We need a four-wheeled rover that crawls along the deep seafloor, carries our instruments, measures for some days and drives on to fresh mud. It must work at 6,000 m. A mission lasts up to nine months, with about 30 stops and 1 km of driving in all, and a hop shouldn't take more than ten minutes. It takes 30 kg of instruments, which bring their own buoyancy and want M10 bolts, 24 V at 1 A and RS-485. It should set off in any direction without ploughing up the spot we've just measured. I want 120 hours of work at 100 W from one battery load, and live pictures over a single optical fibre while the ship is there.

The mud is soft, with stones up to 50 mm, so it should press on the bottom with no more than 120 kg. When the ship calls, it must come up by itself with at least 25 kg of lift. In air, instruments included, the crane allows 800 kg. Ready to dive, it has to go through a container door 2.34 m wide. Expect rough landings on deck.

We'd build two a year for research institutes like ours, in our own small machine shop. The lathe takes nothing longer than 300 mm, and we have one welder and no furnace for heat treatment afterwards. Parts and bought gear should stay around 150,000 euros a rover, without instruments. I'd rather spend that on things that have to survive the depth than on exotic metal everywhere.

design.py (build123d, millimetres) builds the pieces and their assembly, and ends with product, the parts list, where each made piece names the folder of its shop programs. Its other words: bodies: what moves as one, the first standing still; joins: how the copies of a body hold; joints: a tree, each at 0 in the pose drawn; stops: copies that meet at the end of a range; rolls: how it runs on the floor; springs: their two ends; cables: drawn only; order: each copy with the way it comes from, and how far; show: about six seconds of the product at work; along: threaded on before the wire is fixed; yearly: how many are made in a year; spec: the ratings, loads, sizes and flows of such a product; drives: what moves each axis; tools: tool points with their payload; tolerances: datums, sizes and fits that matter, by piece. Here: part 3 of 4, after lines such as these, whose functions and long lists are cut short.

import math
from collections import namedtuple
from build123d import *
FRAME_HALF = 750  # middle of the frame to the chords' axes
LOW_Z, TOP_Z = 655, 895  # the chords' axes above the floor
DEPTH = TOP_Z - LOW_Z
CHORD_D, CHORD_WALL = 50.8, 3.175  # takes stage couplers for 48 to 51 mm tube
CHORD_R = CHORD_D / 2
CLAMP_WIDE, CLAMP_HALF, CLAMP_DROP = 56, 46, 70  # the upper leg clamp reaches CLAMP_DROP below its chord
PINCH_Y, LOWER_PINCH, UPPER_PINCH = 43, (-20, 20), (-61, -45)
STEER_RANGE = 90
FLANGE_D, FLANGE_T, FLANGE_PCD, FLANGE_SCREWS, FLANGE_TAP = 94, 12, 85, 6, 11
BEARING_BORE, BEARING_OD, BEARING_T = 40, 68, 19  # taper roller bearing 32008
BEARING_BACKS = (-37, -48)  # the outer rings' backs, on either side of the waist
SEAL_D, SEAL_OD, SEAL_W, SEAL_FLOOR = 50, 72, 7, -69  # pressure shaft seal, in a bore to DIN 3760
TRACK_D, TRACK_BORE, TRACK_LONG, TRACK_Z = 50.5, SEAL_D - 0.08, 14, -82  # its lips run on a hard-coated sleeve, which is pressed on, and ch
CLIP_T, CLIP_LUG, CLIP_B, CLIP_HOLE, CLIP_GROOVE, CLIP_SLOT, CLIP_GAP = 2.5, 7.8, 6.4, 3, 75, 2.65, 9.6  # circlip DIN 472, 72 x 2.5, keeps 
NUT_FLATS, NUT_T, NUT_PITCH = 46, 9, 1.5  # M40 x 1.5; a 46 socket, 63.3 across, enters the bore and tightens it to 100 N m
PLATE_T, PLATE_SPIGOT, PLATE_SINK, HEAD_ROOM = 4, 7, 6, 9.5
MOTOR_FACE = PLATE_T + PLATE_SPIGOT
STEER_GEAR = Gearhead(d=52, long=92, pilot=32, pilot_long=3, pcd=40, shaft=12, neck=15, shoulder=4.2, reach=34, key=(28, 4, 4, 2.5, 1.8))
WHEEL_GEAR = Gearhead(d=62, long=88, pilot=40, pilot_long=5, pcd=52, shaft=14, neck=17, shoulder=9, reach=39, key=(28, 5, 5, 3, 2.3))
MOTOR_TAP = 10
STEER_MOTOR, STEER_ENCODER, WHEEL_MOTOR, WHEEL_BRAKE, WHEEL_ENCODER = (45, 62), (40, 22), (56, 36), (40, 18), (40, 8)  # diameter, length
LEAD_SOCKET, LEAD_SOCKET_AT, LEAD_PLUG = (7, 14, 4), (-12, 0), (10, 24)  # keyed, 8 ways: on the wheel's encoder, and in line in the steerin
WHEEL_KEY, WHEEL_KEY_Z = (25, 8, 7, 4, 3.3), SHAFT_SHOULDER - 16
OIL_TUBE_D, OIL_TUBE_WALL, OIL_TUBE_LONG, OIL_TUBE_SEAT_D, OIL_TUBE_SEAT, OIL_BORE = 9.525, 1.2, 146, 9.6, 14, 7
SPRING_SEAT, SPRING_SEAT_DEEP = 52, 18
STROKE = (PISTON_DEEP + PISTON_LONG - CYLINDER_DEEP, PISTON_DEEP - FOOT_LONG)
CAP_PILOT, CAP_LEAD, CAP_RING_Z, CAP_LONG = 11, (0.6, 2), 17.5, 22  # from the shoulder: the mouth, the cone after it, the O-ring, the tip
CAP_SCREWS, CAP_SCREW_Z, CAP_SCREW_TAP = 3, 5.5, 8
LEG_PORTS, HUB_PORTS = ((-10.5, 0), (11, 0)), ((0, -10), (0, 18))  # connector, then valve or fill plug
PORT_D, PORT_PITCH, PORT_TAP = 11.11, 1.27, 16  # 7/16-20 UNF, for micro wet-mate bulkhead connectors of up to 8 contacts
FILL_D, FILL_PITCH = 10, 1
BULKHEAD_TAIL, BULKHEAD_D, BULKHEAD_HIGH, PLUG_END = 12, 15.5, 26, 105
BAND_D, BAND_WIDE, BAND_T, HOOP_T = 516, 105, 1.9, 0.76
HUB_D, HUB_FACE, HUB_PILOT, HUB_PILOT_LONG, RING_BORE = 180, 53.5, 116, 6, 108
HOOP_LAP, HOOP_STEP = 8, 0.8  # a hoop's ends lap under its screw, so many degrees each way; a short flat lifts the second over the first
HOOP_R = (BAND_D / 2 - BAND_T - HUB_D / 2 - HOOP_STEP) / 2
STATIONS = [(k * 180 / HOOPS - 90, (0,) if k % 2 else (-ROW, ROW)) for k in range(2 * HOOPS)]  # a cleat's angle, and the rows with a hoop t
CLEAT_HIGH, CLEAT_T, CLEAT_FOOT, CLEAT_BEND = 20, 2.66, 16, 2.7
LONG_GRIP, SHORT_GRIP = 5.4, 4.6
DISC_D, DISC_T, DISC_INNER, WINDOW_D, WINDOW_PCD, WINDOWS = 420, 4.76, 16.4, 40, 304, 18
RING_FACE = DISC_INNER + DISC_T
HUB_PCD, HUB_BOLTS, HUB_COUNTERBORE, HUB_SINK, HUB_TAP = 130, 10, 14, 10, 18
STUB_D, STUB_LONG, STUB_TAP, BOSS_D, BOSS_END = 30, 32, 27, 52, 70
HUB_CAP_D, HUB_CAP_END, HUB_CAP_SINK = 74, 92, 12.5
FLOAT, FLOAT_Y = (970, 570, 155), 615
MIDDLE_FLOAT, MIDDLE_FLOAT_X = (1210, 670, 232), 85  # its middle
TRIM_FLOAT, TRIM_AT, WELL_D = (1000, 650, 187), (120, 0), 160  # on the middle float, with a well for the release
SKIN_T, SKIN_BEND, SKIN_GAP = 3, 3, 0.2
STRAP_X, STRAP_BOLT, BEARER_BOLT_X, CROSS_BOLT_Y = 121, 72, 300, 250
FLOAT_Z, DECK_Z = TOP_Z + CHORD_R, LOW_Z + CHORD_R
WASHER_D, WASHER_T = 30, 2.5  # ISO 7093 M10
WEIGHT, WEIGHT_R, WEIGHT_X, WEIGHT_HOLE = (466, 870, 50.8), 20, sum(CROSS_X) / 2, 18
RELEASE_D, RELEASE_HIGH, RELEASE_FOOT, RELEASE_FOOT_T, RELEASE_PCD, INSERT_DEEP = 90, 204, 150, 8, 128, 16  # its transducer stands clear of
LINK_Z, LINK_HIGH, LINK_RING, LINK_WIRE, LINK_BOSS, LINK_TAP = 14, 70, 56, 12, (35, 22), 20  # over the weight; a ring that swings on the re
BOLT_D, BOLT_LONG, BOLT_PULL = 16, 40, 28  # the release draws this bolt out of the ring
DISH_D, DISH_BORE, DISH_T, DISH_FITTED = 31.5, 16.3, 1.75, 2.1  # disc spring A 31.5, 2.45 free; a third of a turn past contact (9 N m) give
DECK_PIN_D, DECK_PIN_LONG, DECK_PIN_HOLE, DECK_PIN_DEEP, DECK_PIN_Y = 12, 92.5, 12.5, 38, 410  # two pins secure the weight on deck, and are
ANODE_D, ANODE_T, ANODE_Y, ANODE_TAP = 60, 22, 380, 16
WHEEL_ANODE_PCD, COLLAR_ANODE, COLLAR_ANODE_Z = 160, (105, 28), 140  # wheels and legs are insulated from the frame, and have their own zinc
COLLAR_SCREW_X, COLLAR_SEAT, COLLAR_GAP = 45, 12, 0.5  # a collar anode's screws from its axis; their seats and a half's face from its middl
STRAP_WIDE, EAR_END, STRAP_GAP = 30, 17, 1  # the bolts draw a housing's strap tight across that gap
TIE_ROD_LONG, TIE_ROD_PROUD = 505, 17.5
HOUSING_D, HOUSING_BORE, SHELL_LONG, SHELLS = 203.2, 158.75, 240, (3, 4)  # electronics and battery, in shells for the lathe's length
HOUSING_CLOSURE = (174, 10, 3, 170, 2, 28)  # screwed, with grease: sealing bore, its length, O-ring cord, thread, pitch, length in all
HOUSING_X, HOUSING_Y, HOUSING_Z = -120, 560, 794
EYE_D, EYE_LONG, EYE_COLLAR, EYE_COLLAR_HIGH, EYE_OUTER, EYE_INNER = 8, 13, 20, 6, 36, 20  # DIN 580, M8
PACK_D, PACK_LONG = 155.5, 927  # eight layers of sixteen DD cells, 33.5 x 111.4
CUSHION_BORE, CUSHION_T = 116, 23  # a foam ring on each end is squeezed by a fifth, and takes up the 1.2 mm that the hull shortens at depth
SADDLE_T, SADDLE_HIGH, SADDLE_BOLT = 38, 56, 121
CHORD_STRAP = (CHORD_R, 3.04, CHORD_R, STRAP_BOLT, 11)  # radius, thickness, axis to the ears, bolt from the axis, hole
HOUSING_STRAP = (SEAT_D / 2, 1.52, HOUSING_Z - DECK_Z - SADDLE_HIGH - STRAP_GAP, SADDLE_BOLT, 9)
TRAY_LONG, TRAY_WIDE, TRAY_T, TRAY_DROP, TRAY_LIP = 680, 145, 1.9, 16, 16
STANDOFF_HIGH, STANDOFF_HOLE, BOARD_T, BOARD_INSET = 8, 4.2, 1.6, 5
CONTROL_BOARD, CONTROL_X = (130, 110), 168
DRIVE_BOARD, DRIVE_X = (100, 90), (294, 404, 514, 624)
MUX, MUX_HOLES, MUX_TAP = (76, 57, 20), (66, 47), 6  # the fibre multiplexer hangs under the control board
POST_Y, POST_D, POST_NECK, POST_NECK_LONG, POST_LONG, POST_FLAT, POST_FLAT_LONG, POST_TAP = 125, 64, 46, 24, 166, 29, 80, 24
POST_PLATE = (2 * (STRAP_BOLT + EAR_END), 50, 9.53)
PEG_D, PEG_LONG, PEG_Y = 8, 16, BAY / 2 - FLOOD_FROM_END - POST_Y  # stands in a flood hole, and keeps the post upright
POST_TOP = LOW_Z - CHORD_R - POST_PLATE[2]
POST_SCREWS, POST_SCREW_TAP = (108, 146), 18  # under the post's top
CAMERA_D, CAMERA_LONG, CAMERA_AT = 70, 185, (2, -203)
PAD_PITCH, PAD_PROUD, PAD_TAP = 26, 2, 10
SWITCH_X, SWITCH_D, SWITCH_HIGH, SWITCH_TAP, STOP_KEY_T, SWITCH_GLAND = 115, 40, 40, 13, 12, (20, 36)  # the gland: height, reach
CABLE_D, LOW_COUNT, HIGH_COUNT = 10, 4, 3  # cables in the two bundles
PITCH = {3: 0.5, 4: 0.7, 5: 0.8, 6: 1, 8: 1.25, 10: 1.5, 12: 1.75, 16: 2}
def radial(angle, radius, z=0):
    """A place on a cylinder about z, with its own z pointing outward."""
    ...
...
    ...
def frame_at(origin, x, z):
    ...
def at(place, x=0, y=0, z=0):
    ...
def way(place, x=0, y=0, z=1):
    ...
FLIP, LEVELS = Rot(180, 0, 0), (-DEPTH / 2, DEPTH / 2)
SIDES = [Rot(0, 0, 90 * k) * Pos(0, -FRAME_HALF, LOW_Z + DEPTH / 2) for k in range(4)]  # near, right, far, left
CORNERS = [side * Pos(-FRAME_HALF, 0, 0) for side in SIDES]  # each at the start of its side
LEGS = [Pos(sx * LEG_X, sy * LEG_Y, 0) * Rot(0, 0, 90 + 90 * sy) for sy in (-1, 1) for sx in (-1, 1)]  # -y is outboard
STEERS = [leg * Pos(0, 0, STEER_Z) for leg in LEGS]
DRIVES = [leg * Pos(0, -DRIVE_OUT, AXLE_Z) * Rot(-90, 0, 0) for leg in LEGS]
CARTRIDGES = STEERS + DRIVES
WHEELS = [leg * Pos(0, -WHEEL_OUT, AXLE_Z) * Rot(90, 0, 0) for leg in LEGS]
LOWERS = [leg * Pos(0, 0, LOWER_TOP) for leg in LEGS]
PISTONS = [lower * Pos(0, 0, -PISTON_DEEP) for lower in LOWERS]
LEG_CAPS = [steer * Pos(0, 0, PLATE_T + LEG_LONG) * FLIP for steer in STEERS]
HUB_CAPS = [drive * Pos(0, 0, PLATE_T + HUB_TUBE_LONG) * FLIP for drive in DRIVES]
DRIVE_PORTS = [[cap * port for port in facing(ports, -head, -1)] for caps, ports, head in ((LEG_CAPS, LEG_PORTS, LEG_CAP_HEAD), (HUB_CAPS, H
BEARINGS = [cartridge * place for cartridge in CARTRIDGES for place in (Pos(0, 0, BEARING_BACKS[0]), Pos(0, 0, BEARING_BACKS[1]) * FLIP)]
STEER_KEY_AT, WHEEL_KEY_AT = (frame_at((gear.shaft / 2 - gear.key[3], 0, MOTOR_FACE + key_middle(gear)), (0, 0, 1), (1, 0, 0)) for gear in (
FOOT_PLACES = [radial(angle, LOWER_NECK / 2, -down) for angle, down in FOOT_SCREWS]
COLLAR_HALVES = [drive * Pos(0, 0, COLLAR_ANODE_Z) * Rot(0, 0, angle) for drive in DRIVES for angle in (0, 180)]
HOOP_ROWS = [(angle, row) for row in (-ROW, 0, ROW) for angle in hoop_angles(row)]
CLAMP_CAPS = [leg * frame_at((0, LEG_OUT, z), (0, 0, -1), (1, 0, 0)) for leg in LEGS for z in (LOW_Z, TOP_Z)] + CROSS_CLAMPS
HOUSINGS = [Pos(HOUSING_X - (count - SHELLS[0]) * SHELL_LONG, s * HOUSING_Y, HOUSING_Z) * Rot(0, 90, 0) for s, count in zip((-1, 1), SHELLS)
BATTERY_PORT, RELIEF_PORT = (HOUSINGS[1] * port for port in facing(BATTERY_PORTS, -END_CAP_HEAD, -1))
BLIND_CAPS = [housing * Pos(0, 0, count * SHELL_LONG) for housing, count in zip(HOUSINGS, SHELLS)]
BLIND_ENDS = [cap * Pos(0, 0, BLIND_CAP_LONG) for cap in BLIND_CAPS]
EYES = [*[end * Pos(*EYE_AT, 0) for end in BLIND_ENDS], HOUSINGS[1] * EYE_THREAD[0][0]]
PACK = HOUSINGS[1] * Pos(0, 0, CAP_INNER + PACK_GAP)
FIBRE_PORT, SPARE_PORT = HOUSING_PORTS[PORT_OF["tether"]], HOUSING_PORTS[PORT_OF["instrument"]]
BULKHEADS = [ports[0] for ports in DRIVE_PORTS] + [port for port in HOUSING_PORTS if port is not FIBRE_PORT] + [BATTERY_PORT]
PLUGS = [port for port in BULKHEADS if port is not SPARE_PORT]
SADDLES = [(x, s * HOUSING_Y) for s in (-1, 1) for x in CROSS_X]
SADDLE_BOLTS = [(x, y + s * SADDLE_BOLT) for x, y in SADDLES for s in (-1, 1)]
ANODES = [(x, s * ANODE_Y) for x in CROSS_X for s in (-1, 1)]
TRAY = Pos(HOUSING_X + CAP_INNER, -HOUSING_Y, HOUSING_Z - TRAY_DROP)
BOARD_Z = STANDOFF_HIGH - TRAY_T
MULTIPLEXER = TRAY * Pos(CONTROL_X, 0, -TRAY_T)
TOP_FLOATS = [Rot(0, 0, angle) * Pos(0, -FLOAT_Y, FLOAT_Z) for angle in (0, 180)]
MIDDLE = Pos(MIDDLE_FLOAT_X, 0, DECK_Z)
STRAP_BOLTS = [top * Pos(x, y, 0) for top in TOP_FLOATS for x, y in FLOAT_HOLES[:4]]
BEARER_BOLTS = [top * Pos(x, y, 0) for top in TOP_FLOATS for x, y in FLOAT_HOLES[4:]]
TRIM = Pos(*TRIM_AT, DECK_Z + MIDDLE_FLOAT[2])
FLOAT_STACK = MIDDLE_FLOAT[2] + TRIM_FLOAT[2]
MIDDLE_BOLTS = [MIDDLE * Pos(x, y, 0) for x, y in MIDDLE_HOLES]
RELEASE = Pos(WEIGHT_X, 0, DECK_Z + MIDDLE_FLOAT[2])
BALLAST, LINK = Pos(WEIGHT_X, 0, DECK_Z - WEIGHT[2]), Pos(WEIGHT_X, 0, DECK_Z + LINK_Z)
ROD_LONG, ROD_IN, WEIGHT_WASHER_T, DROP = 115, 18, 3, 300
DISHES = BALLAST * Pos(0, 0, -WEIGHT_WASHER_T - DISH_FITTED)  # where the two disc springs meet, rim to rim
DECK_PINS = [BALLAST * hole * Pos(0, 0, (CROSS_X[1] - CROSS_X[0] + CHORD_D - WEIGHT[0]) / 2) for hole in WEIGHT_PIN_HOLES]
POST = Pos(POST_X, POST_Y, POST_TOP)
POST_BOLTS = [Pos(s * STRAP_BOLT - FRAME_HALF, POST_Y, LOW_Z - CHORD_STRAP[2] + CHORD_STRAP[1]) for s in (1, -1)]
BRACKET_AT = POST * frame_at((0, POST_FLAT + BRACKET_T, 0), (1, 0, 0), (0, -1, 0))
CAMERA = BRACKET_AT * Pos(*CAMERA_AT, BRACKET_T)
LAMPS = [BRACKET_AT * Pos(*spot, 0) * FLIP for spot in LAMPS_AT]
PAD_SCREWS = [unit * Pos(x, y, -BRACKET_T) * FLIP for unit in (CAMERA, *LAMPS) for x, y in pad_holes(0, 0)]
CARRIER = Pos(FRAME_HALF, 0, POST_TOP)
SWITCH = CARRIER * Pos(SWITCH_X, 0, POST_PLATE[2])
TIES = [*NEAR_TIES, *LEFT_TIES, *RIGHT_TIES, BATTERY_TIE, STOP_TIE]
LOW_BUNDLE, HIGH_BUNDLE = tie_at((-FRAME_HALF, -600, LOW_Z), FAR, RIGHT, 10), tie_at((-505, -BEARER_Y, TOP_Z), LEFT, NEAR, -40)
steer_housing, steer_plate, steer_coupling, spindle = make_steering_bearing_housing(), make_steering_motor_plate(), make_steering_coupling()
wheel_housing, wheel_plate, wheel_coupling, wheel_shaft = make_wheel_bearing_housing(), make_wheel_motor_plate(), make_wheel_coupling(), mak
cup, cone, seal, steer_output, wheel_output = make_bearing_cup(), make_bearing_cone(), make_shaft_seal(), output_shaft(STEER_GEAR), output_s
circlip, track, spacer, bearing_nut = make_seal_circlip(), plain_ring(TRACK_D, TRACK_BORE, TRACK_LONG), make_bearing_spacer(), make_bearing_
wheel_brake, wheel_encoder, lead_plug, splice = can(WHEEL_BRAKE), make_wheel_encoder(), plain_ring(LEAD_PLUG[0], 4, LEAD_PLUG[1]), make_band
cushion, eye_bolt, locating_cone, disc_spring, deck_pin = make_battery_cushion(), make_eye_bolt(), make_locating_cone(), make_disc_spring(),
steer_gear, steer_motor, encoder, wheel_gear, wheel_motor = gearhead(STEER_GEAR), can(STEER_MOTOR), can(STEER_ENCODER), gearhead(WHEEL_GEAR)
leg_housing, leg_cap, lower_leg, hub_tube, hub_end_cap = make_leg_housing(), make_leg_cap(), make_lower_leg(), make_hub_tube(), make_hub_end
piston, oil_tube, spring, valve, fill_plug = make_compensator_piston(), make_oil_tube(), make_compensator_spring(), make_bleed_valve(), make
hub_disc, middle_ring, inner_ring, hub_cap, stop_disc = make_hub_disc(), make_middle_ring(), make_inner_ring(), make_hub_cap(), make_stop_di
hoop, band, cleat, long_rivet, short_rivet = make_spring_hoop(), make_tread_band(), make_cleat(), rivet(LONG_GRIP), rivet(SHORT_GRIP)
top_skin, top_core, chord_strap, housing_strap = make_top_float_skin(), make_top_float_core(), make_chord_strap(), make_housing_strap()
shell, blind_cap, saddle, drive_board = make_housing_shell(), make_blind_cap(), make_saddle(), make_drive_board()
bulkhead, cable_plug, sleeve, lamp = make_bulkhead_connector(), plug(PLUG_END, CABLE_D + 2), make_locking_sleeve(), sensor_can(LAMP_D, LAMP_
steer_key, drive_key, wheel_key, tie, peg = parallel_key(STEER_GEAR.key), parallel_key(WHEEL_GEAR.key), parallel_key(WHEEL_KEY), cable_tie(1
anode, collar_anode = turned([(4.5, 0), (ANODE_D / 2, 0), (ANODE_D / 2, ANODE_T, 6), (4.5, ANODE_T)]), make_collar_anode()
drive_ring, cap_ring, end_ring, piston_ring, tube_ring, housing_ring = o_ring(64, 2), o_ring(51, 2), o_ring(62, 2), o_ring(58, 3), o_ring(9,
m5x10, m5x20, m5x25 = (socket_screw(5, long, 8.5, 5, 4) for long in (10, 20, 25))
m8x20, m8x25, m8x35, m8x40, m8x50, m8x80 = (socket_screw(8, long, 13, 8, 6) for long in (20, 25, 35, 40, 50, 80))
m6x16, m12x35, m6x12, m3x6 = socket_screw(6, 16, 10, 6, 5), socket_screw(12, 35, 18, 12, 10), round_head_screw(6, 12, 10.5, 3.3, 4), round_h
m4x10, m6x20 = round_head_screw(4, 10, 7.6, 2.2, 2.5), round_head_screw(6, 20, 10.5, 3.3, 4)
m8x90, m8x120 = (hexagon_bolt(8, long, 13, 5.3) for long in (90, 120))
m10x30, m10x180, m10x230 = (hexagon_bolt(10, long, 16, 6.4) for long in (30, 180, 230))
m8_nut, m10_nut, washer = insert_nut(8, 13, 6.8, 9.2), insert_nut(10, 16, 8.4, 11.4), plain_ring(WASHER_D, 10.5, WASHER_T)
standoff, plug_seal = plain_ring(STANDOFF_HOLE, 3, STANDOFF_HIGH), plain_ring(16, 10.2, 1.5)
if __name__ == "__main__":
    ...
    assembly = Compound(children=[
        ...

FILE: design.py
        *[leg * Pos(-CLAMP_WIDE / 2, PINCH_Y, level + z) * Rot(0, -90, 0) * m8x50 for leg in LEGS for level, pinch in ((LOW_Z, LOWER_PINCH), (TOP_Z, UPPER_PINCH)) for z in pinch],  # Pinch screw

        *[place * cup for place in BEARINGS],  # Taper roller bearing outer ring
        *[place * cone for place in BEARINGS],  # Taper roller bearing inner ring
        *[place * Pos(0, 0, SEAL_FLOOR - SEAL_W) * seal for place in CARTRIDGES],  # Shaft seal
        *[place * Pos(0, 0, SEAL_FLOOR - SEAL_W - CLIP_SLOT) * circlip for place in CARTRIDGES],  # Seal circlip
        *[place * Pos(0, 0, TRACK_Z) * track for place in CARTRIDGES],  # Wear sleeve
        *[place * Pos(0, 0, BEARING_BACKS[1]) * spacer for place in CARTRIDGES],  # Bearing spacer
        *[place * Pos(0, 0, BEARING_BACKS[0] + BEARING_T) * bearing_nut for place in CARTRIDGES],  # Bearing nut, thread lock
        *[place * Pos(0, 0, z) * drive_ring for place in CARTRIDGES for z in PLATE_RINGS],  # Drive O-ring
        *[place * seat * m5x20 for place in STEERS for seat in facing(motor_holes(STEER_GEAR), PLATE_FLOOR, -1)],  # Motor screw, thread lock
        *[place * seat * m5x20 for place in DRIVES for seat in facing(motor_holes(WHEEL_GEAR), PLATE_FLOOR, -1)],  # Motor screw, thread lock
        *[place * seat * m5x25 for place in CARTRIDGES for seat in facing(FLANGE_HOLES, PLATE_T + FLANGE_T)],  # Flange screw, thread lock

        *[place * steer_housing for place in STEERS],  # Steering bearing housing
        *[place * steer_plate for place in STEERS],  # Steering motor plate
        *[place * Pos(0, 0, COUPLING_END) * steer_coupling for place in STEERS],  # Steering coupling
        *[place * STEER_KEY_AT * steer_key for place in STEERS],  # Steering gearhead key
        *[place * Pos(0, 0, MOTOR_FACE) * steer_gear for place in STEERS],  # Steering gearhead
        *[place * Pos(0, 0, MOTOR_FACE + STEER_GEAR.long) * steer_motor for place in STEERS],  # Steering motor
        *[place * Pos(0, 0, MOTOR_FACE + STEER_GEAR.long + STEER_MOTOR[1]) * encoder for place in STEERS],  # Steering encoder
        *[place * Pos(0, 0, MOTOR_FACE) * steer_output for place in STEERS],  # Steering gearhead shaft
        *[place * spindle for place in STEERS],  # Steering spindle
        *[place * Pos(0, 0, PLATE_T) * leg_housing for place in STEERS],  # Leg housing
        *[place * leg_cap for place in LEG_CAPS],  # Leg cap
        *[place * Pos(0, 0, CAP_RING_Z) * cap_ring for place in LEG_CAPS],  # Leg cap O-ring
        *[place * Pos(0, 0, PLATE_T) * seat * m4x10 for place in STEERS for seat in LEG_CAP_SCREWS],  # Cap screw, thread lock
        *[place * Pos(*LEG_PORTS[0], CAP_LONG - LEAD_PLUG[1] / 2) * lead_plug for place in LEG_CAPS],  # Steering lead plug
        *[ports[1] * valve for ports in DRIVE_PORTS[:4]],  # Bleed valve
        *[place * lower_leg for place in LOWERS],  # Lower leg
        *[place * seat * m6x16 for place in LOWERS for seat in FOOT_PLACES],  # Foot screw, thread lock
        *[place * Pos(0, 0, SPRING_TOP + OIL_TUBE_SEAT) * oil_tube for place in STEERS],  # Oil tube
        *[place * piston for place in PISTONS],  # Compensator piston
        *[place * Pos(0, 0, PISTON_RING_Z) * piston_ring for place in PISTONS],  # Piston O-ring
        *[place * Pos(0, 0, PISTON_RING_Z) * tube_ring for place in PISTONS],  # Oil tube O-ring
        *[place * Pos(0, 0, -SPRING_SEAT_DEEP) * spring for place in PISTONS],  # Compensator spring

        *[place * Pos(0, 0, PLATE_T) * hub_tube for place in DRIVES],  # Hub tube
        *[place * hub_end_cap for place in HUB_CAPS],  # Hub end cap
        *[place * Pos(0, 0, CAP_RING_Z) * end_ring for place in HUB_CAPS],  # Hub end cap O-ring
        *[place * Pos(0, 0, PLATE_T) * seat * m4x10 for place in DRIVES for seat in HUB_CAP_SCREWS],  # Cap screw, thread lock
        *[place * collar_anode for place in COLLAR_HALVES],  # Collar anode
        *[place * COLLAR_SCREW * m5x25 for place in COLLAR_HALVES],  # Collar screw
        *[ports[1] * plug_seal for ports in DRIVE_PORTS[4:]],  # Fill plug seal
        *[ports[1] * Pos(0, 0, 1.5) * fill_plug for ports in DRIVE_PORTS[4:]],  # Fill plug
        *[place * wheel_housing for place in DRIVES],  # Wheel bearing housing
        *[place * wheel_plate for place in DRIVES],  # Wheel motor plate
        *[place * Pos(0, 0, COUPLING_END) * wheel_coupling for place in DRIVES],  # Wheel coupling
        *[place * WHEEL_KEY_AT * drive_key for place in DRIVES],  # Wheel gearhead key
        *[place * Pos(0, 0, MOTOR_FACE) * wheel_gear for place in DRIVES],  # Wheel gearhead
        *[place * Pos(0, 0, MOTOR_FACE + WHEEL_GEAR.long) * wheel_motor for place in DRIVES],  # Wheel motor
        *[place * Pos(0, 0, MOTOR_FACE + WHEEL_GEAR.long + WHEEL_MOTOR[1]) * wheel_brake for place in DRIVES],  # Wheel brake
        *[place * Pos(0, 0, MOTOR_FACE + WHEEL_GEAR.long + WHEEL_MOTOR[1] + WHEEL_BRAKE[1]) * wheel_encoder for place in DRIVES],  # Wheel encoder
        *[place * Pos(0, 0, MOTOR_FACE) * wheel_output for place in DRIVES],  # Wheel gearhead shaft
        *[place * wheel_shaft for place in DRIVES],  # Wheel shaft
        *[place * frame_at((STUB_D / 2 - WHEEL_KEY[3], 0, WHEEL_KEY_Z), (0, 0, 1), (1, 0, 0)) * wheel_key for place in DRIVES],  # Wheel key

        *[wheel * hub_disc for wheel in WHEELS],  # Hub disc
        *[wheel * middle_ring for wheel in WHEELS],  # Middle ring
        *[wheel * inner_ring for wheel in WHEELS],  # Inner ring
        *[wheel * Pos(0, 0, z) * stop_disc for wheel in WHEELS for z in (-RING_FACE, DISC_INNER)],  # Stop disc
        *[wheel * seat * m8x80 for wheel in WHEELS for seat in facing(HUB_HOLES, HUB_FACE - HUB_SINK)],  # Hub bolt, thread lock
        *[wheel * hub_cap for wheel in WHEELS],  # Hub cap
        *[wheel * Pos(0, 0, HUB_CAP_END - HUB_CAP_SINK) * m12x35 for wheel in WHEELS],  # Hub cap screw, thread lock
        *[wheel * Rot(0, 0, angle) * Pos((HUB_D + HOOP_STEP) / 2 + HOOP_R, 0, row) * hoop for wheel in WHEELS for angle, row in HOOP_ROWS],  # Spring hoop
        *[wheel * radial(angle, HUB_D / 2 + HOOP_STEP + HOOP_T + 0.15, row) * m6x12 for wheel in WHEELS for angle, row in HOOP_ROWS],  # Hoop screw, thread lock
        *[wheel * band for wheel in WHEELS],  # Tread band
        *[wheel * radial(angle, BAND_D / 2) * Rot(0, 0, 90) * cleat for wheel in WHEELS for angle, rows in STATIONS],  # Cleat
        *[wheel * radial(angle, BAND_D / 2 + CLEAT_T, z) * long_rivet for wheel in WHEELS for angle, z in LONG_RIVETS],  # Hoop rivet
        *[wheel * radial(angle, BAND_D / 2 + CLEAT_T, z) * short_rivet for wheel in WHEELS for angle, z in SHORT_RIVETS],  # Cleat rivet
        *[wheel * splice for wheel in WHEELS],  # Band splice
        *[wheel * radial(angle, BAND_D / 2, z) * short_rivet for wheel in WHEELS for angle, z in SPLICE_RIVETS],  # Splice rivet

        *[housing * Pos(0, 0, k * SHELL_LONG) * shell for housing, count in zip(HOUSINGS, SHELLS) for k in range(count)],  # Housing shell
        *[housing * Pos(0, 0, k * SHELL_LONG + HOUSING_CLOSURE[1] / 2) * housing_ring for housing, count in zip(HOUSINGS, SHELLS) for k in range(count + 1)],  # Housing O-ring
        *[place * blind_cap for place in BLIND_CAPS],  # Blind cap
        *[place * eye_bolt for place in EYES],  # Eye bolt
        HOUSINGS[0] * make_connector_cap(),  # Connector cap-1
        HOUSINGS[1] * make_battery_cap(),  # Battery cap-1
        RELIEF_PORT * make_relief_valve(),  # Relief valve-1
        PACK * make_battery_pack(),  # Battery pack-1
        *[PACK * Pos(0, 0, z) * cushion for z in (-CUSHION_T, PACK_LONG)],  # Battery cushion
        TRAY * make_board_tray(),  # Board tray-1
        *[HOUSINGS[0] * seat * m5x10 for seat in facing(TAB_HOLES, CAP_INNER + TRAY_T)],  # Tray screw
        *[TRAY * Pos(x, y, -TRAY_T) * standoff for x, y in STANDOFFS],  # Standoff
        TRAY * Pos(CONTROL_X, 0, BOARD_Z) * make_control_board(),  # Control board-1
        *[TRAY * Pos(x, 0, BOARD_Z) * drive_board for x in DRIVE_X],  # Drive board
        *[TRAY * Pos(x, y, BOARD_Z + BOARD_T) * m3x6 for x, y in STANDOFFS],  # Board screw
        MULTIPLEXER * make_multiplexer(),  # Fibre multiplexer-1
        *[TRAY * Pos(x, y, 0) * m3x6 for x, y in MUX_SCREWS],  # Multiplexer screw
        *[place * bulkhead for place in BULKHEADS],  # Bulkhead connector
        *[place * cable_plug for place in PLUGS],  # Cable plug
        *[place * sleeve for place in PLUGS],  # Locking sleeve
        SPARE_PORT * plug(SLEEVE_TO + 30, 14),  # Dummy plug-1
        SPARE_PORT * sleeve,  # Dummy plug sleeve-1
        FIBRE_PORT * bulkhead,  # Fibre bulkhead-1
        FIBRE_PORT * cable_plug,  # Fibre plug-1
        FIBRE_PORT * sleeve,  # Fibre plug sleeve-1
        *[frame_at((x, y, DECK_Z), (0, 1, 0), (1, 0, 0)) * saddle for x, y in SADDLES],  # Saddle
        *[Pos(x, y, HOUSING_Z) * Rot(0, 0, 90) * housing_strap for x, y in SADDLES],  # Housing strap

        *[Pos(x, y, DECK_Z + SADDLE_HIGH + STRAP_GAP + HOUSING_STRAP[1]) * m8x120 for x, y in SADDLE_BOLTS],  # Saddle bolt
        *[Pos(x, y, DECK_Z) * anode for x, y in ANODES],  # Anode
        *[Pos(x, y, DECK_Z + ANODE_T) * m8x90 for x, y in ANODES],  # Anode bolt
        *[end * anode for end in BLIND_ENDS],  # Anode
        *[end * Pos(0, 0, ANODE_T) * m8x35 for end in BLIND_ENDS],  # Anode screw
        *[wheel * seat * anode for wheel in WHEELS for seat in WHEEL_ANODES],  # Anode
        *[wheel * seat * Pos(0, 0, ANODE_T) * m8x35 for wheel in WHEELS for seat in WHEEL_ANODES],  # Anode screw
        *[Pos(x, y, LOW_Z - CHORD_R) * FLIP * m8_nut for x, y in SADDLE_BOLTS + ANODES],  # Nut M8

        *[place * top_skin for place in TOP_FLOATS],  # Top float skin
        *[place * top_core for place in TOP_FLOATS],  # Top float core
        MIDDLE * make_middle_float_skin(),  # Middle float skin-1
        MIDDLE * make_middle_float_core(),  # Middle float core-1
        TRIM * make_trim_float_skin(),  # Trim float skin-1
        TRIM * make_trim_float_core(),  # Trim float core-1
        *[SIDES[k] * Pos(s * STRAP_X, 0, DEPTH / 2) * Rot(0, 0, 90) * FLIP * chord_strap for k in (0, 2) for s in (-1, 1)],  # Chord strap
        *[place * Pos(0, 0, FLOAT[2]) * washer for place in STRAP_BOLTS + BEARER_BOLTS],  # Float washer
        *[place * Pos(0, 0, FLOAT_STACK) * washer for place in MIDDLE_BOLTS],  # Float washer
        *[place * Pos(0, 0, FLOAT[2] + WASHER_T) * m10x180 for place in STRAP_BOLTS],  # Strap bolt
        *[place * Pos(0, 0, FLOAT[2] + WASHER_T) * m10x230 for place in BEARER_BOLTS],  # Bearer bolt
        *[place * Pos(0, 0, FLOAT_STACK + TIE_ROD_PROUD) * threaded_rod(10, TIE_ROD_LONG) for place in MIDDLE_BOLTS],  # Float tie rod
        *[place * Pos(0, 0, -CHORD_STRAP[1]) * FLIP * m10_nut for place in STRAP_BOLTS],  # Nut M10
        *[place * Pos(0, 0, -CHORD_D) * FLIP * m10_nut for place in BEARER_BOLTS + MIDDLE_BOLTS],  # Nut M10
        *[place * Pos(0, 0, FLOAT_STACK + WASHER_T) * m10_nut for place in MIDDLE_BOLTS],  # Nut M10
        BALLAST * make_drop_weight(),  # Drop weight-1
        *[Pos(WEIGHT_X + x, y, DECK_Z) * locating_cone for x, y in CONES],  # Locating cone
        *[place * deck_pin for place in DECK_PINS],  # Deck pin
        RELEASE * make_release(),  # Ballast release-1
        LINK * make_release_link(),  # Release link-1
        RELEASE * RELEASE_BOLT * pin(BOLT_D, BOLT_LONG),  # Release bolt-1
        *[RELEASE * seat * m8x25 for seat in facing(RELEASE_HOLES, RELEASE_FOOT_T)],  # Release screw, nylon patch
        LINK * Pos(0, 0, ROD_IN) * threaded_rod(16, ROD_LONG),  # Release rod-1
        LINK * FLIP * thin_nut(16, 24, 8),  # Rod lock nut-1
        BALLAST * Pos(0, 0, -WEIGHT_WASHER_T) * plain_ring(30, 17, WEIGHT_WASHER_T),  # Weight washer-1
        *[DISHES * turn * disc_spring for turn in (Rot(0, 0, 0), FLIP)],  # Disc spring
        DISHES * Pos(0, 0, -DISH_FITTED) * FLIP * insert_nut(16, 24, 14.8, 19.6),  # Weight nut-1

        Pos(-FRAME_HALF, POST_Y, LOW_Z) * chord_strap,  # Chord strap-5
        Pos(-FRAME_HALF, POST_Y, POST_TOP) * make_post_plate(),  # Post plate-1
        Pos(-FRAME_HALF, POST_Y + PEG_Y, POST_TOP) * peg,  # Post peg-1
        *[place * m10x30 for place in POST_BOLTS],  # Post bolt, thread lock
        Pos(-FRAME_HALF - STRAP_BOLT, POST_Y, POST_TOP) * FLIP * m10_nut,  # Nut M10-21
        POST * make_camera_post(),  # Camera post-1
        BRACKET_AT * make_camera_bracket(),  # Camera bracket-1
        *[BRACKET_AT * Pos(0, -down, 0) * FLIP * m8x20 for down in POST_SCREWS],  # Bracket screw, thread lock
        CAMERA * sensor_can(CAMERA_D, CAMERA_LONG),  # Camera-1
        *[place * lamp for place in LAMPS],  # Lamp
        *[place * m6x12 for place in PAD_SCREWS],  # Pad screw, thread lock

        CARRIER * make_instrument_plate(),  # Instrument plate-1
        *[Pos(FRAME_HALF, s * POST_Y, LOW_Z) * chord_strap for s in (-1, 1)],  # Chord strap
        *[CARRIER * Pos(x, y, 0) * peg for x, y in CARRIER_PEGS],  # Plate peg
        *[CARRIER * Pos(x, y, POST_PLATE[2] + CHORD_STRAP[1]) * m10x30 for x, y in CARRIER_BOLTS],  # Plate bolt
        *[CARRIER * seat * m10_nut for seat in facing(CARRIER_BOLTS, 0, -1)],  # Nut M10
        SWITCH * make_stop_switch(),  # Stop switch-1
        SWITCH * Pos(0, 0, SWITCH_HIGH) * make_stop_key(),  # Stop key-1
        *[CARRIER * seat * m6x20 for seat in facing(pad_holes(SWITCH_X, 0), 0, -1)],  # Switch screw, thread lock
        *[place * tie for place in TIES],  # Cable tie
        LOW_BUNDLE * cable_tie(LOW_COUNT),  # Bundle tie-1
        HIGH_BUNDLE * cable_tie(HIGH_COUNT),  # Triple tie-1
    ])


# ================================================================ product
AL, SS = "aluminium 6061-T6", "stainless steel 316"
GREY, BLACK, YELLOW = "#a9abb0 anodised aluminium", "#1d1e24 anodised aluminium", "#cfc51e"
STEER_UNIT = "brushless planetary gear motor 52 mm, 24 V, 25 W, wound for 0.13 N m/A, 676 to 1, 30 N m, multi-turn absolute encoder (SSI), for oil"
WHEEL_UNIT = "brushless planetary gear motor 62 mm, 24 V, 50 W, wound for 0.18 N m/A, 308 to 1, 50 N m, power-off brake 0.2 N m 24 V 6 W, absolute encoder (SSI), for oil"
RELEASE_UNIT = "acoustic ballast release with its own cells for two years and a back-up timer, 6,000 m, motor-drawn bolt and M16 ring link for 15 kN"
STOP_UNIT = "subsea magnetic stop switch with pull-off key, dry reed contact 100 V 0.5 A, open without the key, 6,000 m"
FIBRE_PLUG = "single-fibre optical in-line plug, dry-mate, keyed, with locking sleeve, 700 bar"
PEG = "half-length grooved pin ISO 8745 8 x 16, stainless"
FOAM_DENSITY = 545e-6  # g/mm3: syntactic foam of 34 lb/ft3 for 6,000 m; with the commoner 625 these floats would not raise the rover


def made(name, material, finish, **more):
    return {name: {"folder": name.lower().replace(" ", "_"), "material": material, "finish": finish, **more}}


def bought(name, what, material=SS, finish="stainless steel", **more):
    return {name: {"bought": what, "material": material, "finish": finish, **more}}


def thread(male, d, pitch, start, end, x=0, y=0):
    return {"male": male, "d": d, "pitch": pitch, "from": [x, y, start], "to": [x, y, end]}


def tapped_holes(d, depth, points):
    return [thread(False, d, PITCH[d], 0, depth, x, y) for x, y in points]


def spigot_thread(closure, z):
    return thread(True, closure[3], closure[4], z + closure[1] + 2 * closure[4], z + closure[5])


def socket_thread(closure, z, sign):
    return thread(False, closure[3], closure[4], z + sign * (closure[1] + 1), z + sign * closure[5])


def foam_grams(size, holes):
    return round(FOAM_DENSITY * ((size[0] - 2 * SKIN_T) * (size[1] - 2 * SKIN_T) - sum(math.pi * d * d / 4 for x, y, d in holes)) * (size[2] - SKIN_T), -2)


def copies(name, group, size=1, skip=0):
    """The names of one group of copies, where they come in groups of that size."""
    return [f"{name}-{skip + group * size + k + 1}" for k in range(size)]


def one(name, k):
    return f"{name}-{k + 1}"


def put(names, side=None, travel=None, **more):
    step = {"put": [names] if isinstance(names, str) else list(names), **more}
    return step if side is None else {**step, "from": list(side), "travel": travel}


def singly(names, side, travel):
    return [put(name, side, travel) for name in names]


def group(name, *steps):
    return {"group": name, "steps": list(steps)}


ABOVE, BELOW = (0, 0, 1), (0, 0, -1)
CORES = ("Top float core-1", "Top float core-2", "Middle float core-1", "Trim float core-1")
INSERT_THREADS = [thread(False, 8, PITCH[8], MIDDLE_FLOAT[2] - SKIN_T, MIDDLE_FLOAT[2] - SKIN_T - INSERT_DEEP, x, y) for x, y in INSERTS]
PAD_THREADS = tapped_holes(6, PAD_TAP + 1, pad_holes(0, 0))
BULKHEAD_THREADS = [thread(True, PORT_D, PORT_PITCH, 0, -BULKHEAD_TAIL), thread(True, BULKHEAD_D, PORT_PITCH, SLEEVE_FROM, BULKHEAD_HIGH)]
SLEEVE_THREAD = thread(False, BULKHEAD_D, PORT_PITCH, SLEEVE_FROM, BULKHEAD_HIGH)
COLLAR_THREAD = {"male": False, "d": 5, "pitch": PITCH[5], "from": [-COLLAR_SCREW_X, COLLAR_GAP, COLLAR_ANODE[1] / 2], "to": [-COLLAR_SCREW_X, 2 * COLLAR_SEAT, COLLAR_ANODE[1] / 2]}

pieces = {
    **made("Corner chord", AL, "aluminium"), **made("Middle chord", AL, "aluminium"), **made("Corner post", AL, "aluminium"), **made("Upright", AL, "aluminium"),
    **made("Diagonal", AL, "aluminium"), **made("Truss spigot", AL, BLACK), **made("Float bearer", AL, "aluminium"), **made("Cross tube", AL, "aluminium"),
    **made("Cross clamp", AL, "aluminium"), **made("Upper leg clamp", AL, GREY), **made("Lower leg clamp", AL, GREY), **made("Clamp cap", AL, GREY),
    **made("Steering bearing housing", AL, GREY), **made("Steering motor plate", AL, GREY), **made("Steering coupling", "alloy steel 42CrMo4", "steel"),
    **made("Wheel bearing housing", AL, GREY), **made("Wheel motor plate", AL, GREY), **made("Wheel coupling", "alloy steel 42CrMo4", "steel"),
    **made("Steering spindle", "titanium grade 2", "titanium"), **made("Wheel shaft", "titanium grade 2", "titanium"),
    **made("Leg housing", AL, GREY), **made("Leg cap", AL, GREY), **made("Hub tube", AL, GREY), **made("Hub end cap", AL, GREY),
    **made("Lower leg", AL, GREY), **made("Oil tube", SS, "stainless steel"), **made("Compensator piston", "acetal (POM)", "white plastic"),
    **made("Compensator spring", "stainless steel 304", "stainless steel"),
    **made("Hub disc", AL, YELLOW + " paint"), **made("Middle ring", AL, GREY), **made("Inner ring", AL, GREY), **made("Hub cap", AL, GREY),
    **made("Stop disc", AL, "#b4b6c4 anodised aluminium"), **made("Spring hoop", "stainless spring steel 301", "dark stainless steel"),
    **made("Tread band", "stainless spring steel 301", "dark stainless steel"), **made("Cleat", SS, "stainless steel"),
    **made("Housing shell", "aluminium 7075-T6", BLACK, threads=[socket_thread(HOUSING_CLOSURE, 0, 1), spigot_thread(HOUSING_CLOSURE, SHELL_LONG)]),
    **made("Blind cap", "aluminium 7075-T6", BLACK, threads=[socket_thread(HOUSING_CLOSURE, 0, 1)]),
    **made("Connector cap", "aluminium 7075-T6", BLACK, threads=[spigot_thread(HOUSING_CLOSURE, 0)]),
    **made("Battery cap", "aluminium 7075-T6", BLACK, threads=[spigot_thread(HOUSING_CLOSURE, 0)]),
    **made("Board tray", "aluminium 5052-H32", "aluminium"), **made("Control board", "FR4", "green"), **made("Drive board", "FR4", "green"),
    **made("Saddle", "HDPE", "black plastic"), **made("Housing strap", SS, "stainless steel"), **made("Chord strap", SS, "stainless steel"),
    **made("Top float skin", "ASA", YELLOW + " plastic"), **made("Middle float skin", "ASA", YELLOW + " plastic"), **made("Trim float skin", "ASA", YELLOW + " plastic"),
    **made("Drop weight", "mild steel S235", "dark grey paint"), **made("Post plate", "aluminium 5052-H32", GREY), **made("Camera post", AL, BLACK), **made("Camera bracket", "aluminium 5052-H32", BLACK),
    **made("Bearing nut, thread lock", "steel C45", "steel", folder="bearing_nut", threads=[thread(False, BEARING_BORE, NUT_PITCH, 0, NUT_T)]), **made("Bearing spacer", "steel C45", "ground steel"),
    **made("Band splice", SS, "stainless steel"), **made("Battery cushion", "foam", "dark grey foam"), **made("Locating cone", SS, "stainless steel"),
    **made("Instrument plate", "aluminium 5052-H32", GREY),

    **bought("Top float core", "syntactic foam buoyancy block, 6,000 m, cut to size", "syntactic epoxy", YELLOW + " paint", grams=foam_grams(FLOAT, TOP_FLOAT_BORES)),
    **bought("Middle float core", "syntactic foam buoyancy block, 6,000 m, cut to size, with M8 inserts", "syntactic epoxy", YELLOW + " paint",
             grams=foam_grams(MIDDLE_FLOAT, MIDDLE_FLOAT_BORES), threads=INSERT_THREADS),
    **bought("Trim float core", "syntactic foam buoyancy block, 6,000 m, cut to size, with a well", "syntactic epoxy", YELLOW + " paint", grams=foam_grams(TRIM_FLOAT, TRIM_FLOAT_BORES)),
    **bought("Steering gearhead", STEER_UNIT, "steel", "steel", grams=880, threads=tapped_holes(5, MOTOR_TAP, motor_holes(STEER_GEAR))),
    **bought("Steering motor", STEER_UNIT, "steel", "black paint", grams=390), **bought("Steering encoder", STEER_UNIT, "aluminium", "black paint", grams=45),
    **bought("Steering gearhead shaft", STEER_UNIT, "steel", "steel", grams=58),
    **bought("Wheel gearhead", WHEEL_UNIT, "steel", "steel", grams=1450, threads=tapped_holes(5, MOTOR_TAP, motor_holes(WHEEL_GEAR))),
    **bought("Wheel motor", WHEEL_UNIT, "steel", "black paint", grams=400), **bought("Wheel gearhead shaft", WHEEL_UNIT, "steel", "steel", grams=85),
    **bought("Wheel brake", WHEEL_UNIT, "steel", "steel", grams=130), **bought("Wheel encoder", WHEEL_UNIT, "aluminium", "black paint", grams=25),
    **bought("Steering lead plug", "keyed in-line plug and socket, 8 ways, 3 A a way, crimped on the lead", "PBT", "white plastic", grams=3),
    **bought("Taper roller bearing outer ring", "taper roller bearing 32008, 40 x 68 x 19", "bearing steel 100Cr6", "ground steel", grams=89),
    **bought("Taper roller bearing inner ring", "taper roller bearing 32008, 40 x 68 x 19", "bearing steel 100Cr6", "ground steel", grams=181),
    **bought("Shaft seal", "rotary shaft seal 50 x 72 x 7 with a short lip for 10 bar and a dust lip, nbr", "rubber", "black rubber", grams=34),
    **bought("Seal circlip", "bore circlip DIN 472 72 x 2.5, groove 75 x 2.65, stainless", "stainless spring steel", grams=20, flexible=True),
    **bought("Wear sleeve", "thin-wall shaft wear sleeve for 50 mm, 14 wide, stainless with a hard coat of 80 HRC, pressed on", finish="polished stainless steel", grams=4),
    **bought("Steering gearhead key", "parallel key DIN6885 A 4 x 4 x 28, 42CrMo4 at 30 HRC", "alloy steel 42CrMo4", "bright steel", grams=3.4),
    **bought("Wheel gearhead key", "parallel key DIN6885 A 5 x 5 x 28, 42CrMo4 at 30 HRC", "alloy steel 42CrMo4", "bright steel", grams=5.3),
    **bought("Wheel key", "parallel key DIN6885 A 8 x 7 x 25, stainless A4", grams=10),
    **bought("Truss pin", "slotted spring pin ISO 8752 8 x 50, heavy duty, stainless", grams=11),
    **bought("Post peg", PEG, grams=6), **bought("Plate peg", PEG, grams=6),
    **bought("Relief valve", "pressure relief valve 7/16-20 UNF with face seal, opens outward at 0.7 bar, 6,000 m", "titanium", "titanium", grams=20,
             threads=[thread(True, PORT_D, PORT_PITCH, 0, -BULKHEAD_TAIL)]),
    **bought("Bleed valve", "bleed and relief valve M10 x 1 with long stem and face seal, opens outward at 1 bar, stainless", grams=110, threads=[thread(True, FILL_D, FILL_PITCH, 0, -9)]),
    **bought("Fill plug", "screw plug DIN908 M10x1, stainless, hexagon socket 5", grams=7, threads=[thread(True, FILL_D, FILL_PITCH, 0, -8)]),
    **bought("Fill plug seal", "bonded seal M10, stainless and NBR", grams=1),
    **bought("Bulkhead connector", "micro wet-mate bulkhead connector 7/16-20 UNF with face seal, 8 contacts, 300 V, 5 A a pin, 700 bar", "titanium", "titanium", grams=40, threads=BULKHEAD_THREADS),
    **bought("Fibre bulkhead", "single-fibre optical bulkhead connector 7/16-20 UNF with face seal, single-mode, 700 bar", "titanium", "titanium", grams=40, threads=BULKHEAD_THREADS),
    **bought("Fibre plug", FIBRE_PLUG, "moulded neoprene", "black plastic", grams=30), **bought("Fibre plug sleeve", FIBRE_PLUG, "acetal (POM)", "#b8261e plastic", grams=10, threads=[SLEEVE_THREAD]),
    **bought("Fibre multiplexer", "fibre-optic multiplexer, video up and serial data both ways on one single-mode fibre, 20 km, 24 V 3 W", "aluminium", "aluminium", grams=110,
             threads=tapped_holes(3, -MUX_TAP, corners_of(*MUX_HOLES))),
    **bought("Cable plug", "micro wet-mate in-line plug, keyed, with locking sleeve", "moulded neoprene", "black plastic", grams=30),
    **bought("Locking sleeve", "micro wet-mate in-line plug, keyed, with locking sleeve", "acetal (POM)", "#b8261e plastic", grams=10, threads=[SLEEVE_THREAD]),
    **bought("Dummy plug", "micro wet-mate dummy plug, keyed, with locking sleeve", "moulded neoprene", "black plastic", grams=20),
    **bought("Dummy plug sleeve", "micro wet-mate dummy plug, keyed, with locking sleeve", "acetal (POM)", "#b8261e plastic", grams=10, threads=[SLEEVE_THREAD]),
    **bought("Stop switch", STOP_UNIT, "titanium", "#cfc51e paint", grams=190, threads=tapped_holes(6, SWITCH_TAP, pad_holes(0, 0))),
    **bought("Stop key", STOP_UNIT, "polyurethane with a magnet", "#b8261e plastic", grams=35),
    **bought("Battery pack", "primary lithium battery pack 25.2 V, 540 Ah, 13600 Wh, 7 x 18 high-rate sulfuryl chloride DD cells of 30 Ah and 4 A, with string diodes, protection fuse and thermistor",
             "cells", "blue plastic", grams=28500),
    **bought("Eye bolt", "eye bolt DIN580 M8, 140 kg, stainless A4", grams=47, threads=[thread(True, EYE_D, PITCH[EYE_D], 0, -EYE_LONG)]),
    **bought("Camera", "deep-sea video camera 24 V 4 W, 6,000 m", "anodised aluminium", "black paint", grams=1300, threads=PAD_THREADS),
    **bought("Lamp", "deep-sea LED lamp 24 V 20 W, 6,000 m", "anodised aluminium", "black paint", grams=700, threads=PAD_THREADS),
    **bought("Ballast release", RELEASE_UNIT, "titanium", "titanium", grams=5200), **bought("Release bolt", RELEASE_UNIT, "titanium", "titanium", grams=36),
    **bought("Release link", RELEASE_UNIT, "titanium", "titanium", grams=130, threads=[thread(False, 16, PITCH[16], 0, LINK_TAP)]),
    **bought("Disc spring", "disc spring DIN 2093 A, 31.5 x 16.3 x 1.75, 3870 N, stainless", "stainless spring steel", grams=7.8),
    **bought("Deck pin", "quick-release pin with spring ball and pull ring, 12 across, 80 of grip, stainless", grams=100),
    **bought("Cable tie", "UV-black nylon cable tie, 4.8 wide and 250 long, closed round tube and cable", "pa66", "black plastic", grams=1.75),
    **bought("Bundle tie", "UV-black nylon cable tie, 4.8 wide and 300 long, closed round tube and four cables", "pa66", "black plastic", grams=2.1),
    **bought("Triple tie", "UV-black nylon cable tie, 4.8 wide and 300 long, closed round tube and three cables", "pa66", "black plastic", grams=2.1),
    **bought("Anode", "zinc disc anode 60 x 22", "zinc", "zinc", grams=410),
    **bought("Collar anode", "half of a zinc collar anode for a 3 inch shaft, 105 x 28, with a cast-in M5 nut; it sits on a masked band", "zinc", "zinc", grams=385, threads=[COLLAR_THREAD]),
    **bought("Float washer", "large washer ISO 7093 M10, 30 x 2.5, stainless A4", grams=12),
    **{name: {"bought": size, "material": "rubber NBR", "finish": "black rubber"} for name, size in {
        "Drive O-ring": "ORING 64x2", "Leg cap O-ring": "ORING 51x2", "Hub end cap O-ring": "ORING 62x2", "Piston O-ring": "ORING 58x3", "Oil tube O-ring": "ORING 9x2", "Housing O-ring": "ORING 168x3"}.items()},
    **{name: {"bought": size, "material": SS, "finish": "stainless steel"} for name, size in {
        "Clamp screw": "ISO4762 M8x40", "Pinch screw": "ISO4762 M8x50", "Flange screw, thread lock": "ISO4762 M5x25", "Foot screw, thread lock": "ISO4762 M6x16",
        "Hub cap screw, thread lock": "ISO4762 M12x35", "Hoop screw, thread lock": "ISO7380 M6x12", "Hoop rivet": f"RIVET 5x{LONG_GRIP}", "Cleat rivet": f"RIVET 5x{SHORT_GRIP}",
        "Tray screw": "ISO4762 M5x10", "Standoff": "STANDOFF M3x8", "Board screw": "ISO7380 M3x6", "Saddle bolt": "ISO4017 M8x120", "Anode bolt": "ISO4017 M8x90",
        "Nut M8": "ISO7040 M8", "Nut M10": "ISO7040 M10", "Strap bolt": "ISO4017 M10x180", "Bearer bolt": "ISO4017 M10x230", "Float tie rod": f"ROD M10x{TIE_ROD_LONG}",
        "Release rod": f"ROD M16x{ROD_LONG}", "Rod lock nut": "ISO4035 M16", "Weight washer": "ISO7089 M16", "Weight nut": "ISO7040 M16", "Post bolt, thread lock": "ISO4017 M10x30", "Bracket screw, thread lock": "ISO4762 M8x20",
        "Pad screw, thread lock": "ISO7380 M6x12", "Release screw, nylon patch": "ISO4762 M8x25", "Anode screw": "ISO4762 M8x35",
        "Cap screw, thread lock": "ISO7380 M4x10", "Splice rivet": f"RIVET 5x{SHORT_GRIP}", "Multiplexer screw": "ISO7380 M3x6", "Plate bolt": "ISO4017 M10x30",
        "Switch screw, thread lock": "ISO7380 M6x20", "Collar screw": "ISO4762 M5x25"}.items()},
    **bought("Hub bolt, thread lock", "ISO4762 M8x80", finish="blackened stainless steel"), **bought("Motor screw, thread lock", "ISO4762 M5x20", "steel", "blackened steel"),
}


# ---------------------------------------------------------------- bodies and joints
def own(name, c):
    """Cartridges 0 to 3 steer, and 4 to 7 drive."""
    return one(f"{'Steering' if c < 4 else 'Wheel'} {name}", c % 4)


def fixed_of(c):
    """What stands still in cartridge c."""
    return [own("bearing housing", c), one("Shaft seal", c), one("Seal circlip", c), own("motor plate", c), *copies("Taper roller bearing outer ring", c, 2), *copies("Drive O-ring", c, 2),
            *copies("Motor screw, thread lock", c, 4), *copies("Flange screw, thread lock", c, FLANGE_SCREWS)]


def turning_of(c):
    return [*copies("Taper roller bearing inner ring", c, 2), *[one(n, c) for n in ("Bearing nut, thread lock", "Bearing spacer", "Wear sleeve")], own("coupling", c), own("gearhead key", c)]


def steered(k):
    return [*turning_of(k), *fixed_of(k + 4), *copies("Foot screw, thread lock", k, 4), *copies("Cap screw, thread lock", k + 4, CAP_SCREWS), *copies("Collar anode", k, 2), *copies("Collar screw", k, 2),
            *[one(n, k + 4) for n in ("Bulkhead connector", "Cable plug", "Locking sleeve")],
            *[one(n, k) for n in ("Steering spindle", "Steering gearhead shaft", "Lower leg", "Oil tube", "Compensator spring", "Hub tube", "Hub end cap", "Fill plug", "Fill plug seal",
                                  "Hub end cap O-ring", "Wheel gearhead", "Wheel motor", "Wheel brake", "Wheel encoder")]]


def wheel_anodes(k):
    return copies("Anode", k, len(WHEEL_ANODES), len(ANODES) + len(HOUSINGS)), copies("Anode screw", k, len(WHEEL_ANODES), len(HOUSINGS))


def wheel_of(k):
    counts = {"Wheel shaft": 1, "Wheel gearhead shaft": 1, "Wheel key": 1, "Hub disc": 1, "Middle ring": 1, "Inner ring": 1, "Hub cap": 1, "Hub cap screw, thread lock": 1, "Tread band": 1, "Stop disc": 2,
              "Hub bolt, thread lock": HUB_BOLTS, "Spring hoop": len(HOOP_ROWS), "Hoop screw, thread lock": len(HOOP_ROWS), "Cleat": len(STATIONS), "Hoop rivet": len(LONG_RIVETS), "Cleat rivet": len(SHORT_RIVETS),
              "Band splice": 1, "Splice rivet": len(SPLICE_RIVETS)}
    return [*turning_of(k + 4), *sum(wheel_anodes(k), []), *[copy for name, count in counts.items() for copy in copies(name, k, count)]]


bodies, joints, drives, stops, springs = {"frame": ["Corner chord-1"]}, [], [], [], []
for k, leg in enumerate(LEGS):
    steer, wheel, compensator = (f"{name} {k + 1}" for name in ("steer", "wheel", "compensator"))
    bodies |= {steer: steered(k), wheel: wheel_of(k), compensator: [one(n, k) for n in ("Compensator piston", "Piston O-ring", "Oil tube O-ring")]}
    joints += [{"name": steer, "type": "hinge", "on": "frame", "moves": steer, "at": at(STEERS[k]), "axis": [0, 0, 1], "range": [-STEER_RANGE, STEER_RANGE]},
               {"name": wheel, "type": "hinge", "on": steer, "moves": wheel, "at": at(WHEELS[k]), "axis": [0, 1, 0]},
               {"name": compensator, "type": "slide", "on": steer, "moves": compensator, "at": at(PISTONS[k]), "axis": [0, 0, 1], "range": list(STROKE), "holds_by": "load"}]
    drives += [{"joint": steer, "by": [one("Steering gearhead", k), one("Steering gearhead shaft", k)], "rated": 30, "peak": 45, "speed": 10},
               {"joint": wheel, "by": [one("Wheel gearhead", k), one("Wheel gearhead shaft", k)], "rated": 50, "peak": 75, "speed": 18, "brake": True}]
    stops += [{"joint": compensator, "at": end, "between": [one("Compensator piston", k), one(name, k)]} for end, name in zip(STROKE, ("Lower leg", "Steering spindle"))]
    springs += [{"copy": one("Compensator spring", k), "from": [compensator, at(PISTONS[k], z=-SPRING_SEAT_DEEP)], "to": [steer, at(STEERS[k], z=SPRING_TOP)]}]
bodies["ballast"] = [one(name, 0) for name in ("Release link", "Release rod", "Rod lock nut", "Weight nut", "Weight washer", "Drop weight")] + copies("Disc spring", 0, 2)
for k, place in enumerate(DECK_PINS):  # they stick by their balls, and are taken away before the dive
    name = f"deck pin {k + 1}"
    bodies[name] = [one("Deck pin", k)]
    joints += [{"name": name, "type": "slide", "on": "frame", "moves": name, "at": at(place), "axis": way(place), "range": [0, DECK_PIN_LONG + 5], "loose": True}]
bodies["release"] = ["Release bolt-1"]
joints += [{"name": "release", "type": "slide", "on": "frame", "moves": "release", "at": at(RELEASE * RELEASE_BOLT), "axis": way(RELEASE_BOLT), "range": [0, BOLT_PULL],
            "holds_by": ["Ballast release-1", "Release bolt-1"]}]
joints += [{"name": "ballast", "type": "slide", "on": "frame", "moves": "ballast", "at": at(RELEASE), "axis": [0, 0, 1], "range": [-DROP, 0], "comes_out": True,
            "after": {"release": BOLT_PULL}, "holds_by": ["Release bolt-1", "Release link-1"]}]
stops += [{"joint": "ballast", "at": 0, "between": ["Drop weight-1", "Middle float core-1"]}]
bodies["stop key"] = ["Stop key-1"]
joints += [{"name": "stop key", "type": "slide", "on": "frame", "moves": "stop key", "at": at(SWITCH, z=SWITCH_HIGH), "axis": [0, 0, 1], "range": [0, 2 * STOP_KEY_T], "loose": True}]

# ---------------------------------------------------------------- joins; these welds are TIG
joins = []
for k in range(4):
    chords, middles = copies("Corner chord", k, 4), copies("Middle chord", k, 2)
    joins += [[*chords[:2], "weld"], [*chords[2:], "weld"], *[[one("Corner post", k), chord, "weld"] for chord in chords]]
    for arm in (0, 1):
        joins += [[brace_, chord, "weld"] for brace_ in (one("Upright", 2 * k + arm), *copies("Diagonal", 2 * k + arm, 2)) for chord in chords[arm::2]]
    joins += [[brace_, chord, "weld"] for brace_ in copies("Upright", k, 2, 8) + copies("Diagonal", k, 2, 16) for chord in middles]
    for level in (0, 1):
        row = [chords[2 * level], middles[level], middles[level], copies("Corner chord", (k + 1) % 4, 4)[2 * level + 1]]
        for n, chord in enumerate(row):
            seam = 4 * k + 2 * (n // 2) + level
            joins += [[one("Truss pin", 2 * seam + n % 2), other, "press"] for other in (chord, one("Truss spigot", seam))]
    joins += [[one("Cross clamp", k), one("Cross tube", k // 2), "weld"], [one("Lower leg", k), one("Hub tube", k), "weld"],
              [one("Upper leg clamp", k), one("Leg housing", k), "clamp"], [one("Lower leg clamp", k), one("Leg housing", k), "clamp"],
              [one("Oil tube", k), one("Steering spindle", k), "glue"], *[[half, one("Hub tube", k), "clamp"] for half in copies("Collar anode", k, 2)]]
joins += [[one("Float bearer", k), f"Corner chord-{n}", "weld"] for k, ends in enumerate(((4, 7), (12, 15))) for n in ends]
for c in range(len(CARTRIDGES)):
    shaft = one("Steering spindle" if c < 4 else "Wheel shaft", c % 4)
    joins += [[part, own("bearing housing", c), "press"] for part in (one("Shaft seal", c), *copies("Taper roller bearing outer ring", c, 2))]
    joins += [[ring, shaft, "press"] for ring in (*copies("Taper roller bearing inner ring", c, 2), one("Wear sleeve", c))]
    joins += [[own("coupling", c), own("gearhead shaft", c), "glue"]]  # with retaining compound
for k in range(4):  # the solid rivets are set in place
    cleat_at = dict(zip((angle for angle, rows in STATIONS), copies("Cleat", k, len(STATIONS))))
    joins += [[name, cleat_at[angle], "stake"] for kind, spots in (("Hoop rivet", LONG_RIVETS), ("Cleat rivet", SHORT_RIVETS)) for name, (angle, z) in zip(copies(kind, k, len(spots)), spots)]
    joins += [[name, one("Band splice", k), "stake"] for name in copies("Splice rivet", k, len(SPLICE_RIVETS))]
joins += [[one("Standoff", k), "Board tray-1", "press"] for k in range(len(STANDOFFS))]
joins += [["Post peg-1", "Post plate-1", "press"], *[[peg_, "Instrument plate-1", "press"] for peg_ in copies("Plate peg", 0, 2)]]
STACK = ["Drop weight-1", "Weight washer-1", *copies("Disc spring", 0, 2), "Weight nut-1"]
joins += [[upper, lower, "rests"] for upper, lower in zip(STACK, STACK[1:])]  # the springs also press the weight up against the float
joins += [[name, "Middle float core-1", "glue"] for name in copies("Locating cone", 0, 2)] + [[name, "Battery pack-1", "glue"] for name in copies("Battery cushion", 0, 2)]
joins += [[core.replace("core", "skin"), core, "glue"] for core in CORES]
TIED_TO = [*[f"{tube}-{n}" for tube, n in (("Corner chord", 1), ("Middle chord", 1), ("Corner chord", 6), ("Corner chord", 8), ("Middle chord", 7), ("Corner chord", 13))],
           *[f"Middle chord-{n}" for n in (8, 8, 3, 3, 4, 4)], "Float bearer-2", "Float bearer-1", "Corner chord-2", "Float bearer-1"]
TIE_COPIES = copies("Cable tie", 0, len(TIES)) + ["Bundle tie-1", "Triple tie-1"]
joins += [[name, tube, "tie"] for name, tube in zip(TIE_COPIES, TIED_TO)]


# ---------------------------------------------------------------- order of assembly
def corner_module(k):
    chords = copies("Corner chord", k, 4)
    return group(f"corner {k + 1}", put(chords[0]), put(chords[1], way(CORNERS[k], 0, 1, 0), 60),
                 put([one("Corner post", k), *copies("Upright", k, 2), *copies("Diagonal", k, 4)], ABOVE, 60), put(chords[2], ABOVE, 60), put(chords[3], ABOVE, 80))


def middle_module(k):
    low, top = copies("Middle chord", k, 2)
    return group(f"middle {k + 1}", put(low), put(copies("Upright", k, 2, 8) + copies("Diagonal", k, 2, 16), ABOVE, 60), put(top, ABOVE, 60))


def pins_of(*sides):
    return [put([p for k in sides for seam in (4 * k + level, 4 * k + 2 + level) for p in copies("Truss pin", seam, 2)], side, 60) for level, side in enumerate((BELOW, ABOVE))]


def frame_half(k):
    """Side k with both its corners and a float bearer."""
    along = way(SIDES[k], 1, 0, 0)
    return [corner_module(k), put(f"@corner {k + 1}"), put(copies("Truss spigot", 2 * k, 2), along, 70), middle_module(k), put(f"@middle {k + 1}", along, 70),
            put(copies("Truss spigot", 2 * k + 1, 2), along, 70), corner_module(k + 1), put(f"@corner {k + 2}", along, 70), *pins_of(k),
            put(one("Float bearer", k // 2), way(SIDES[k], 0, 1, 0), 170)]


def cap_steps(n):
    side = way(CLAMP_CAPS[n], 0, 1, 0)
    return [put(one("Clamp cap", n), side, 40), *singly(copies("Clamp screw", n, 4), side, 55)]


def frame_steps():
    far = (0, 1, 0)
    steps = [*frame_half(0), put(copies("Truss spigot", 2, 2) + copies("Truss spigot", 7, 2), far, 70)]
    for k in (1, 3):
        steps += [middle_module(k), put(f"@middle {k + 1}", far, 70)]
    steps += [put(copies("Truss spigot", 3, 2) + copies("Truss spigot", 6, 2), far, 70)]
    for k in (0, 1):
        steps += [group(f"cross member {k + 1}", put(one("Cross tube", k)), put(one("Cross clamp", 2 * k), (0, -1, 0), 30), put(one("Cross clamp", 2 * k + 1), far, 30),
                        put(copies("Anode", k, 2), ABOVE, 30), put(copies("Anode bolt", k, 2), ABOVE, 92), put(copies("Nut M8", k, 2, 8), BELOW, 25)),
                  put(f"@cross member {k + 1}", far, 40)]
    return [*steps, group("far half", *frame_half(2)), put("@far half", far, 70), *pins_of(1, 3), *[step for n in range(8, 12) for step in cap_steps(n)]]


def bearing_steps(c, shaft):
    back, front = way(CARTRIDGES[c]), way(CARTRIDGES[c], z=-1)
    pairs = list(zip(copies("Taper roller bearing outer ring", c, 2), copies("Taper roller bearing inner ring", c, 2)))
    sleeved = group(f"shaft {c + 1}", put(shaft), put(one("Wear sleeve", c), back, 80))
    return [put(own("bearing housing", c)), put(pairs[1], front, 50), put(one("Shaft seal", c), front, 35), put(one("Seal circlip", c), front, 25), sleeved, put("@" + sleeved["group"], front, 95),
            put(one("Bearing spacer", c), back, 55), put(pairs[0], back, 45), put(one("Bearing nut, thread lock", c), back, 25)]


def motor_steps(c, unit):
    front = way(CARTRIDGES[c], z=-1)
    return [group(f"motor plate {c + 1}", put(own("motor plate", c)), *[put(ring, side, 12) for ring, side in zip(copies("Drive O-ring", c, 2), (front, way(CARTRIDGES[c])))]),
            group(f"gear motor {c + 1}", put(unit), put(own("gearhead key", c), way(CARTRIDGES[c], 1, 0, 0), 12), put(f"@motor plate {c + 1}", front, 55),
                  put(copies("Motor screw, thread lock", c, 4), front, 30), put(own("coupling", c), front, 40)),
            put(f"@gear motor {c + 1}", way(CARTRIDGES[c]), 36)]
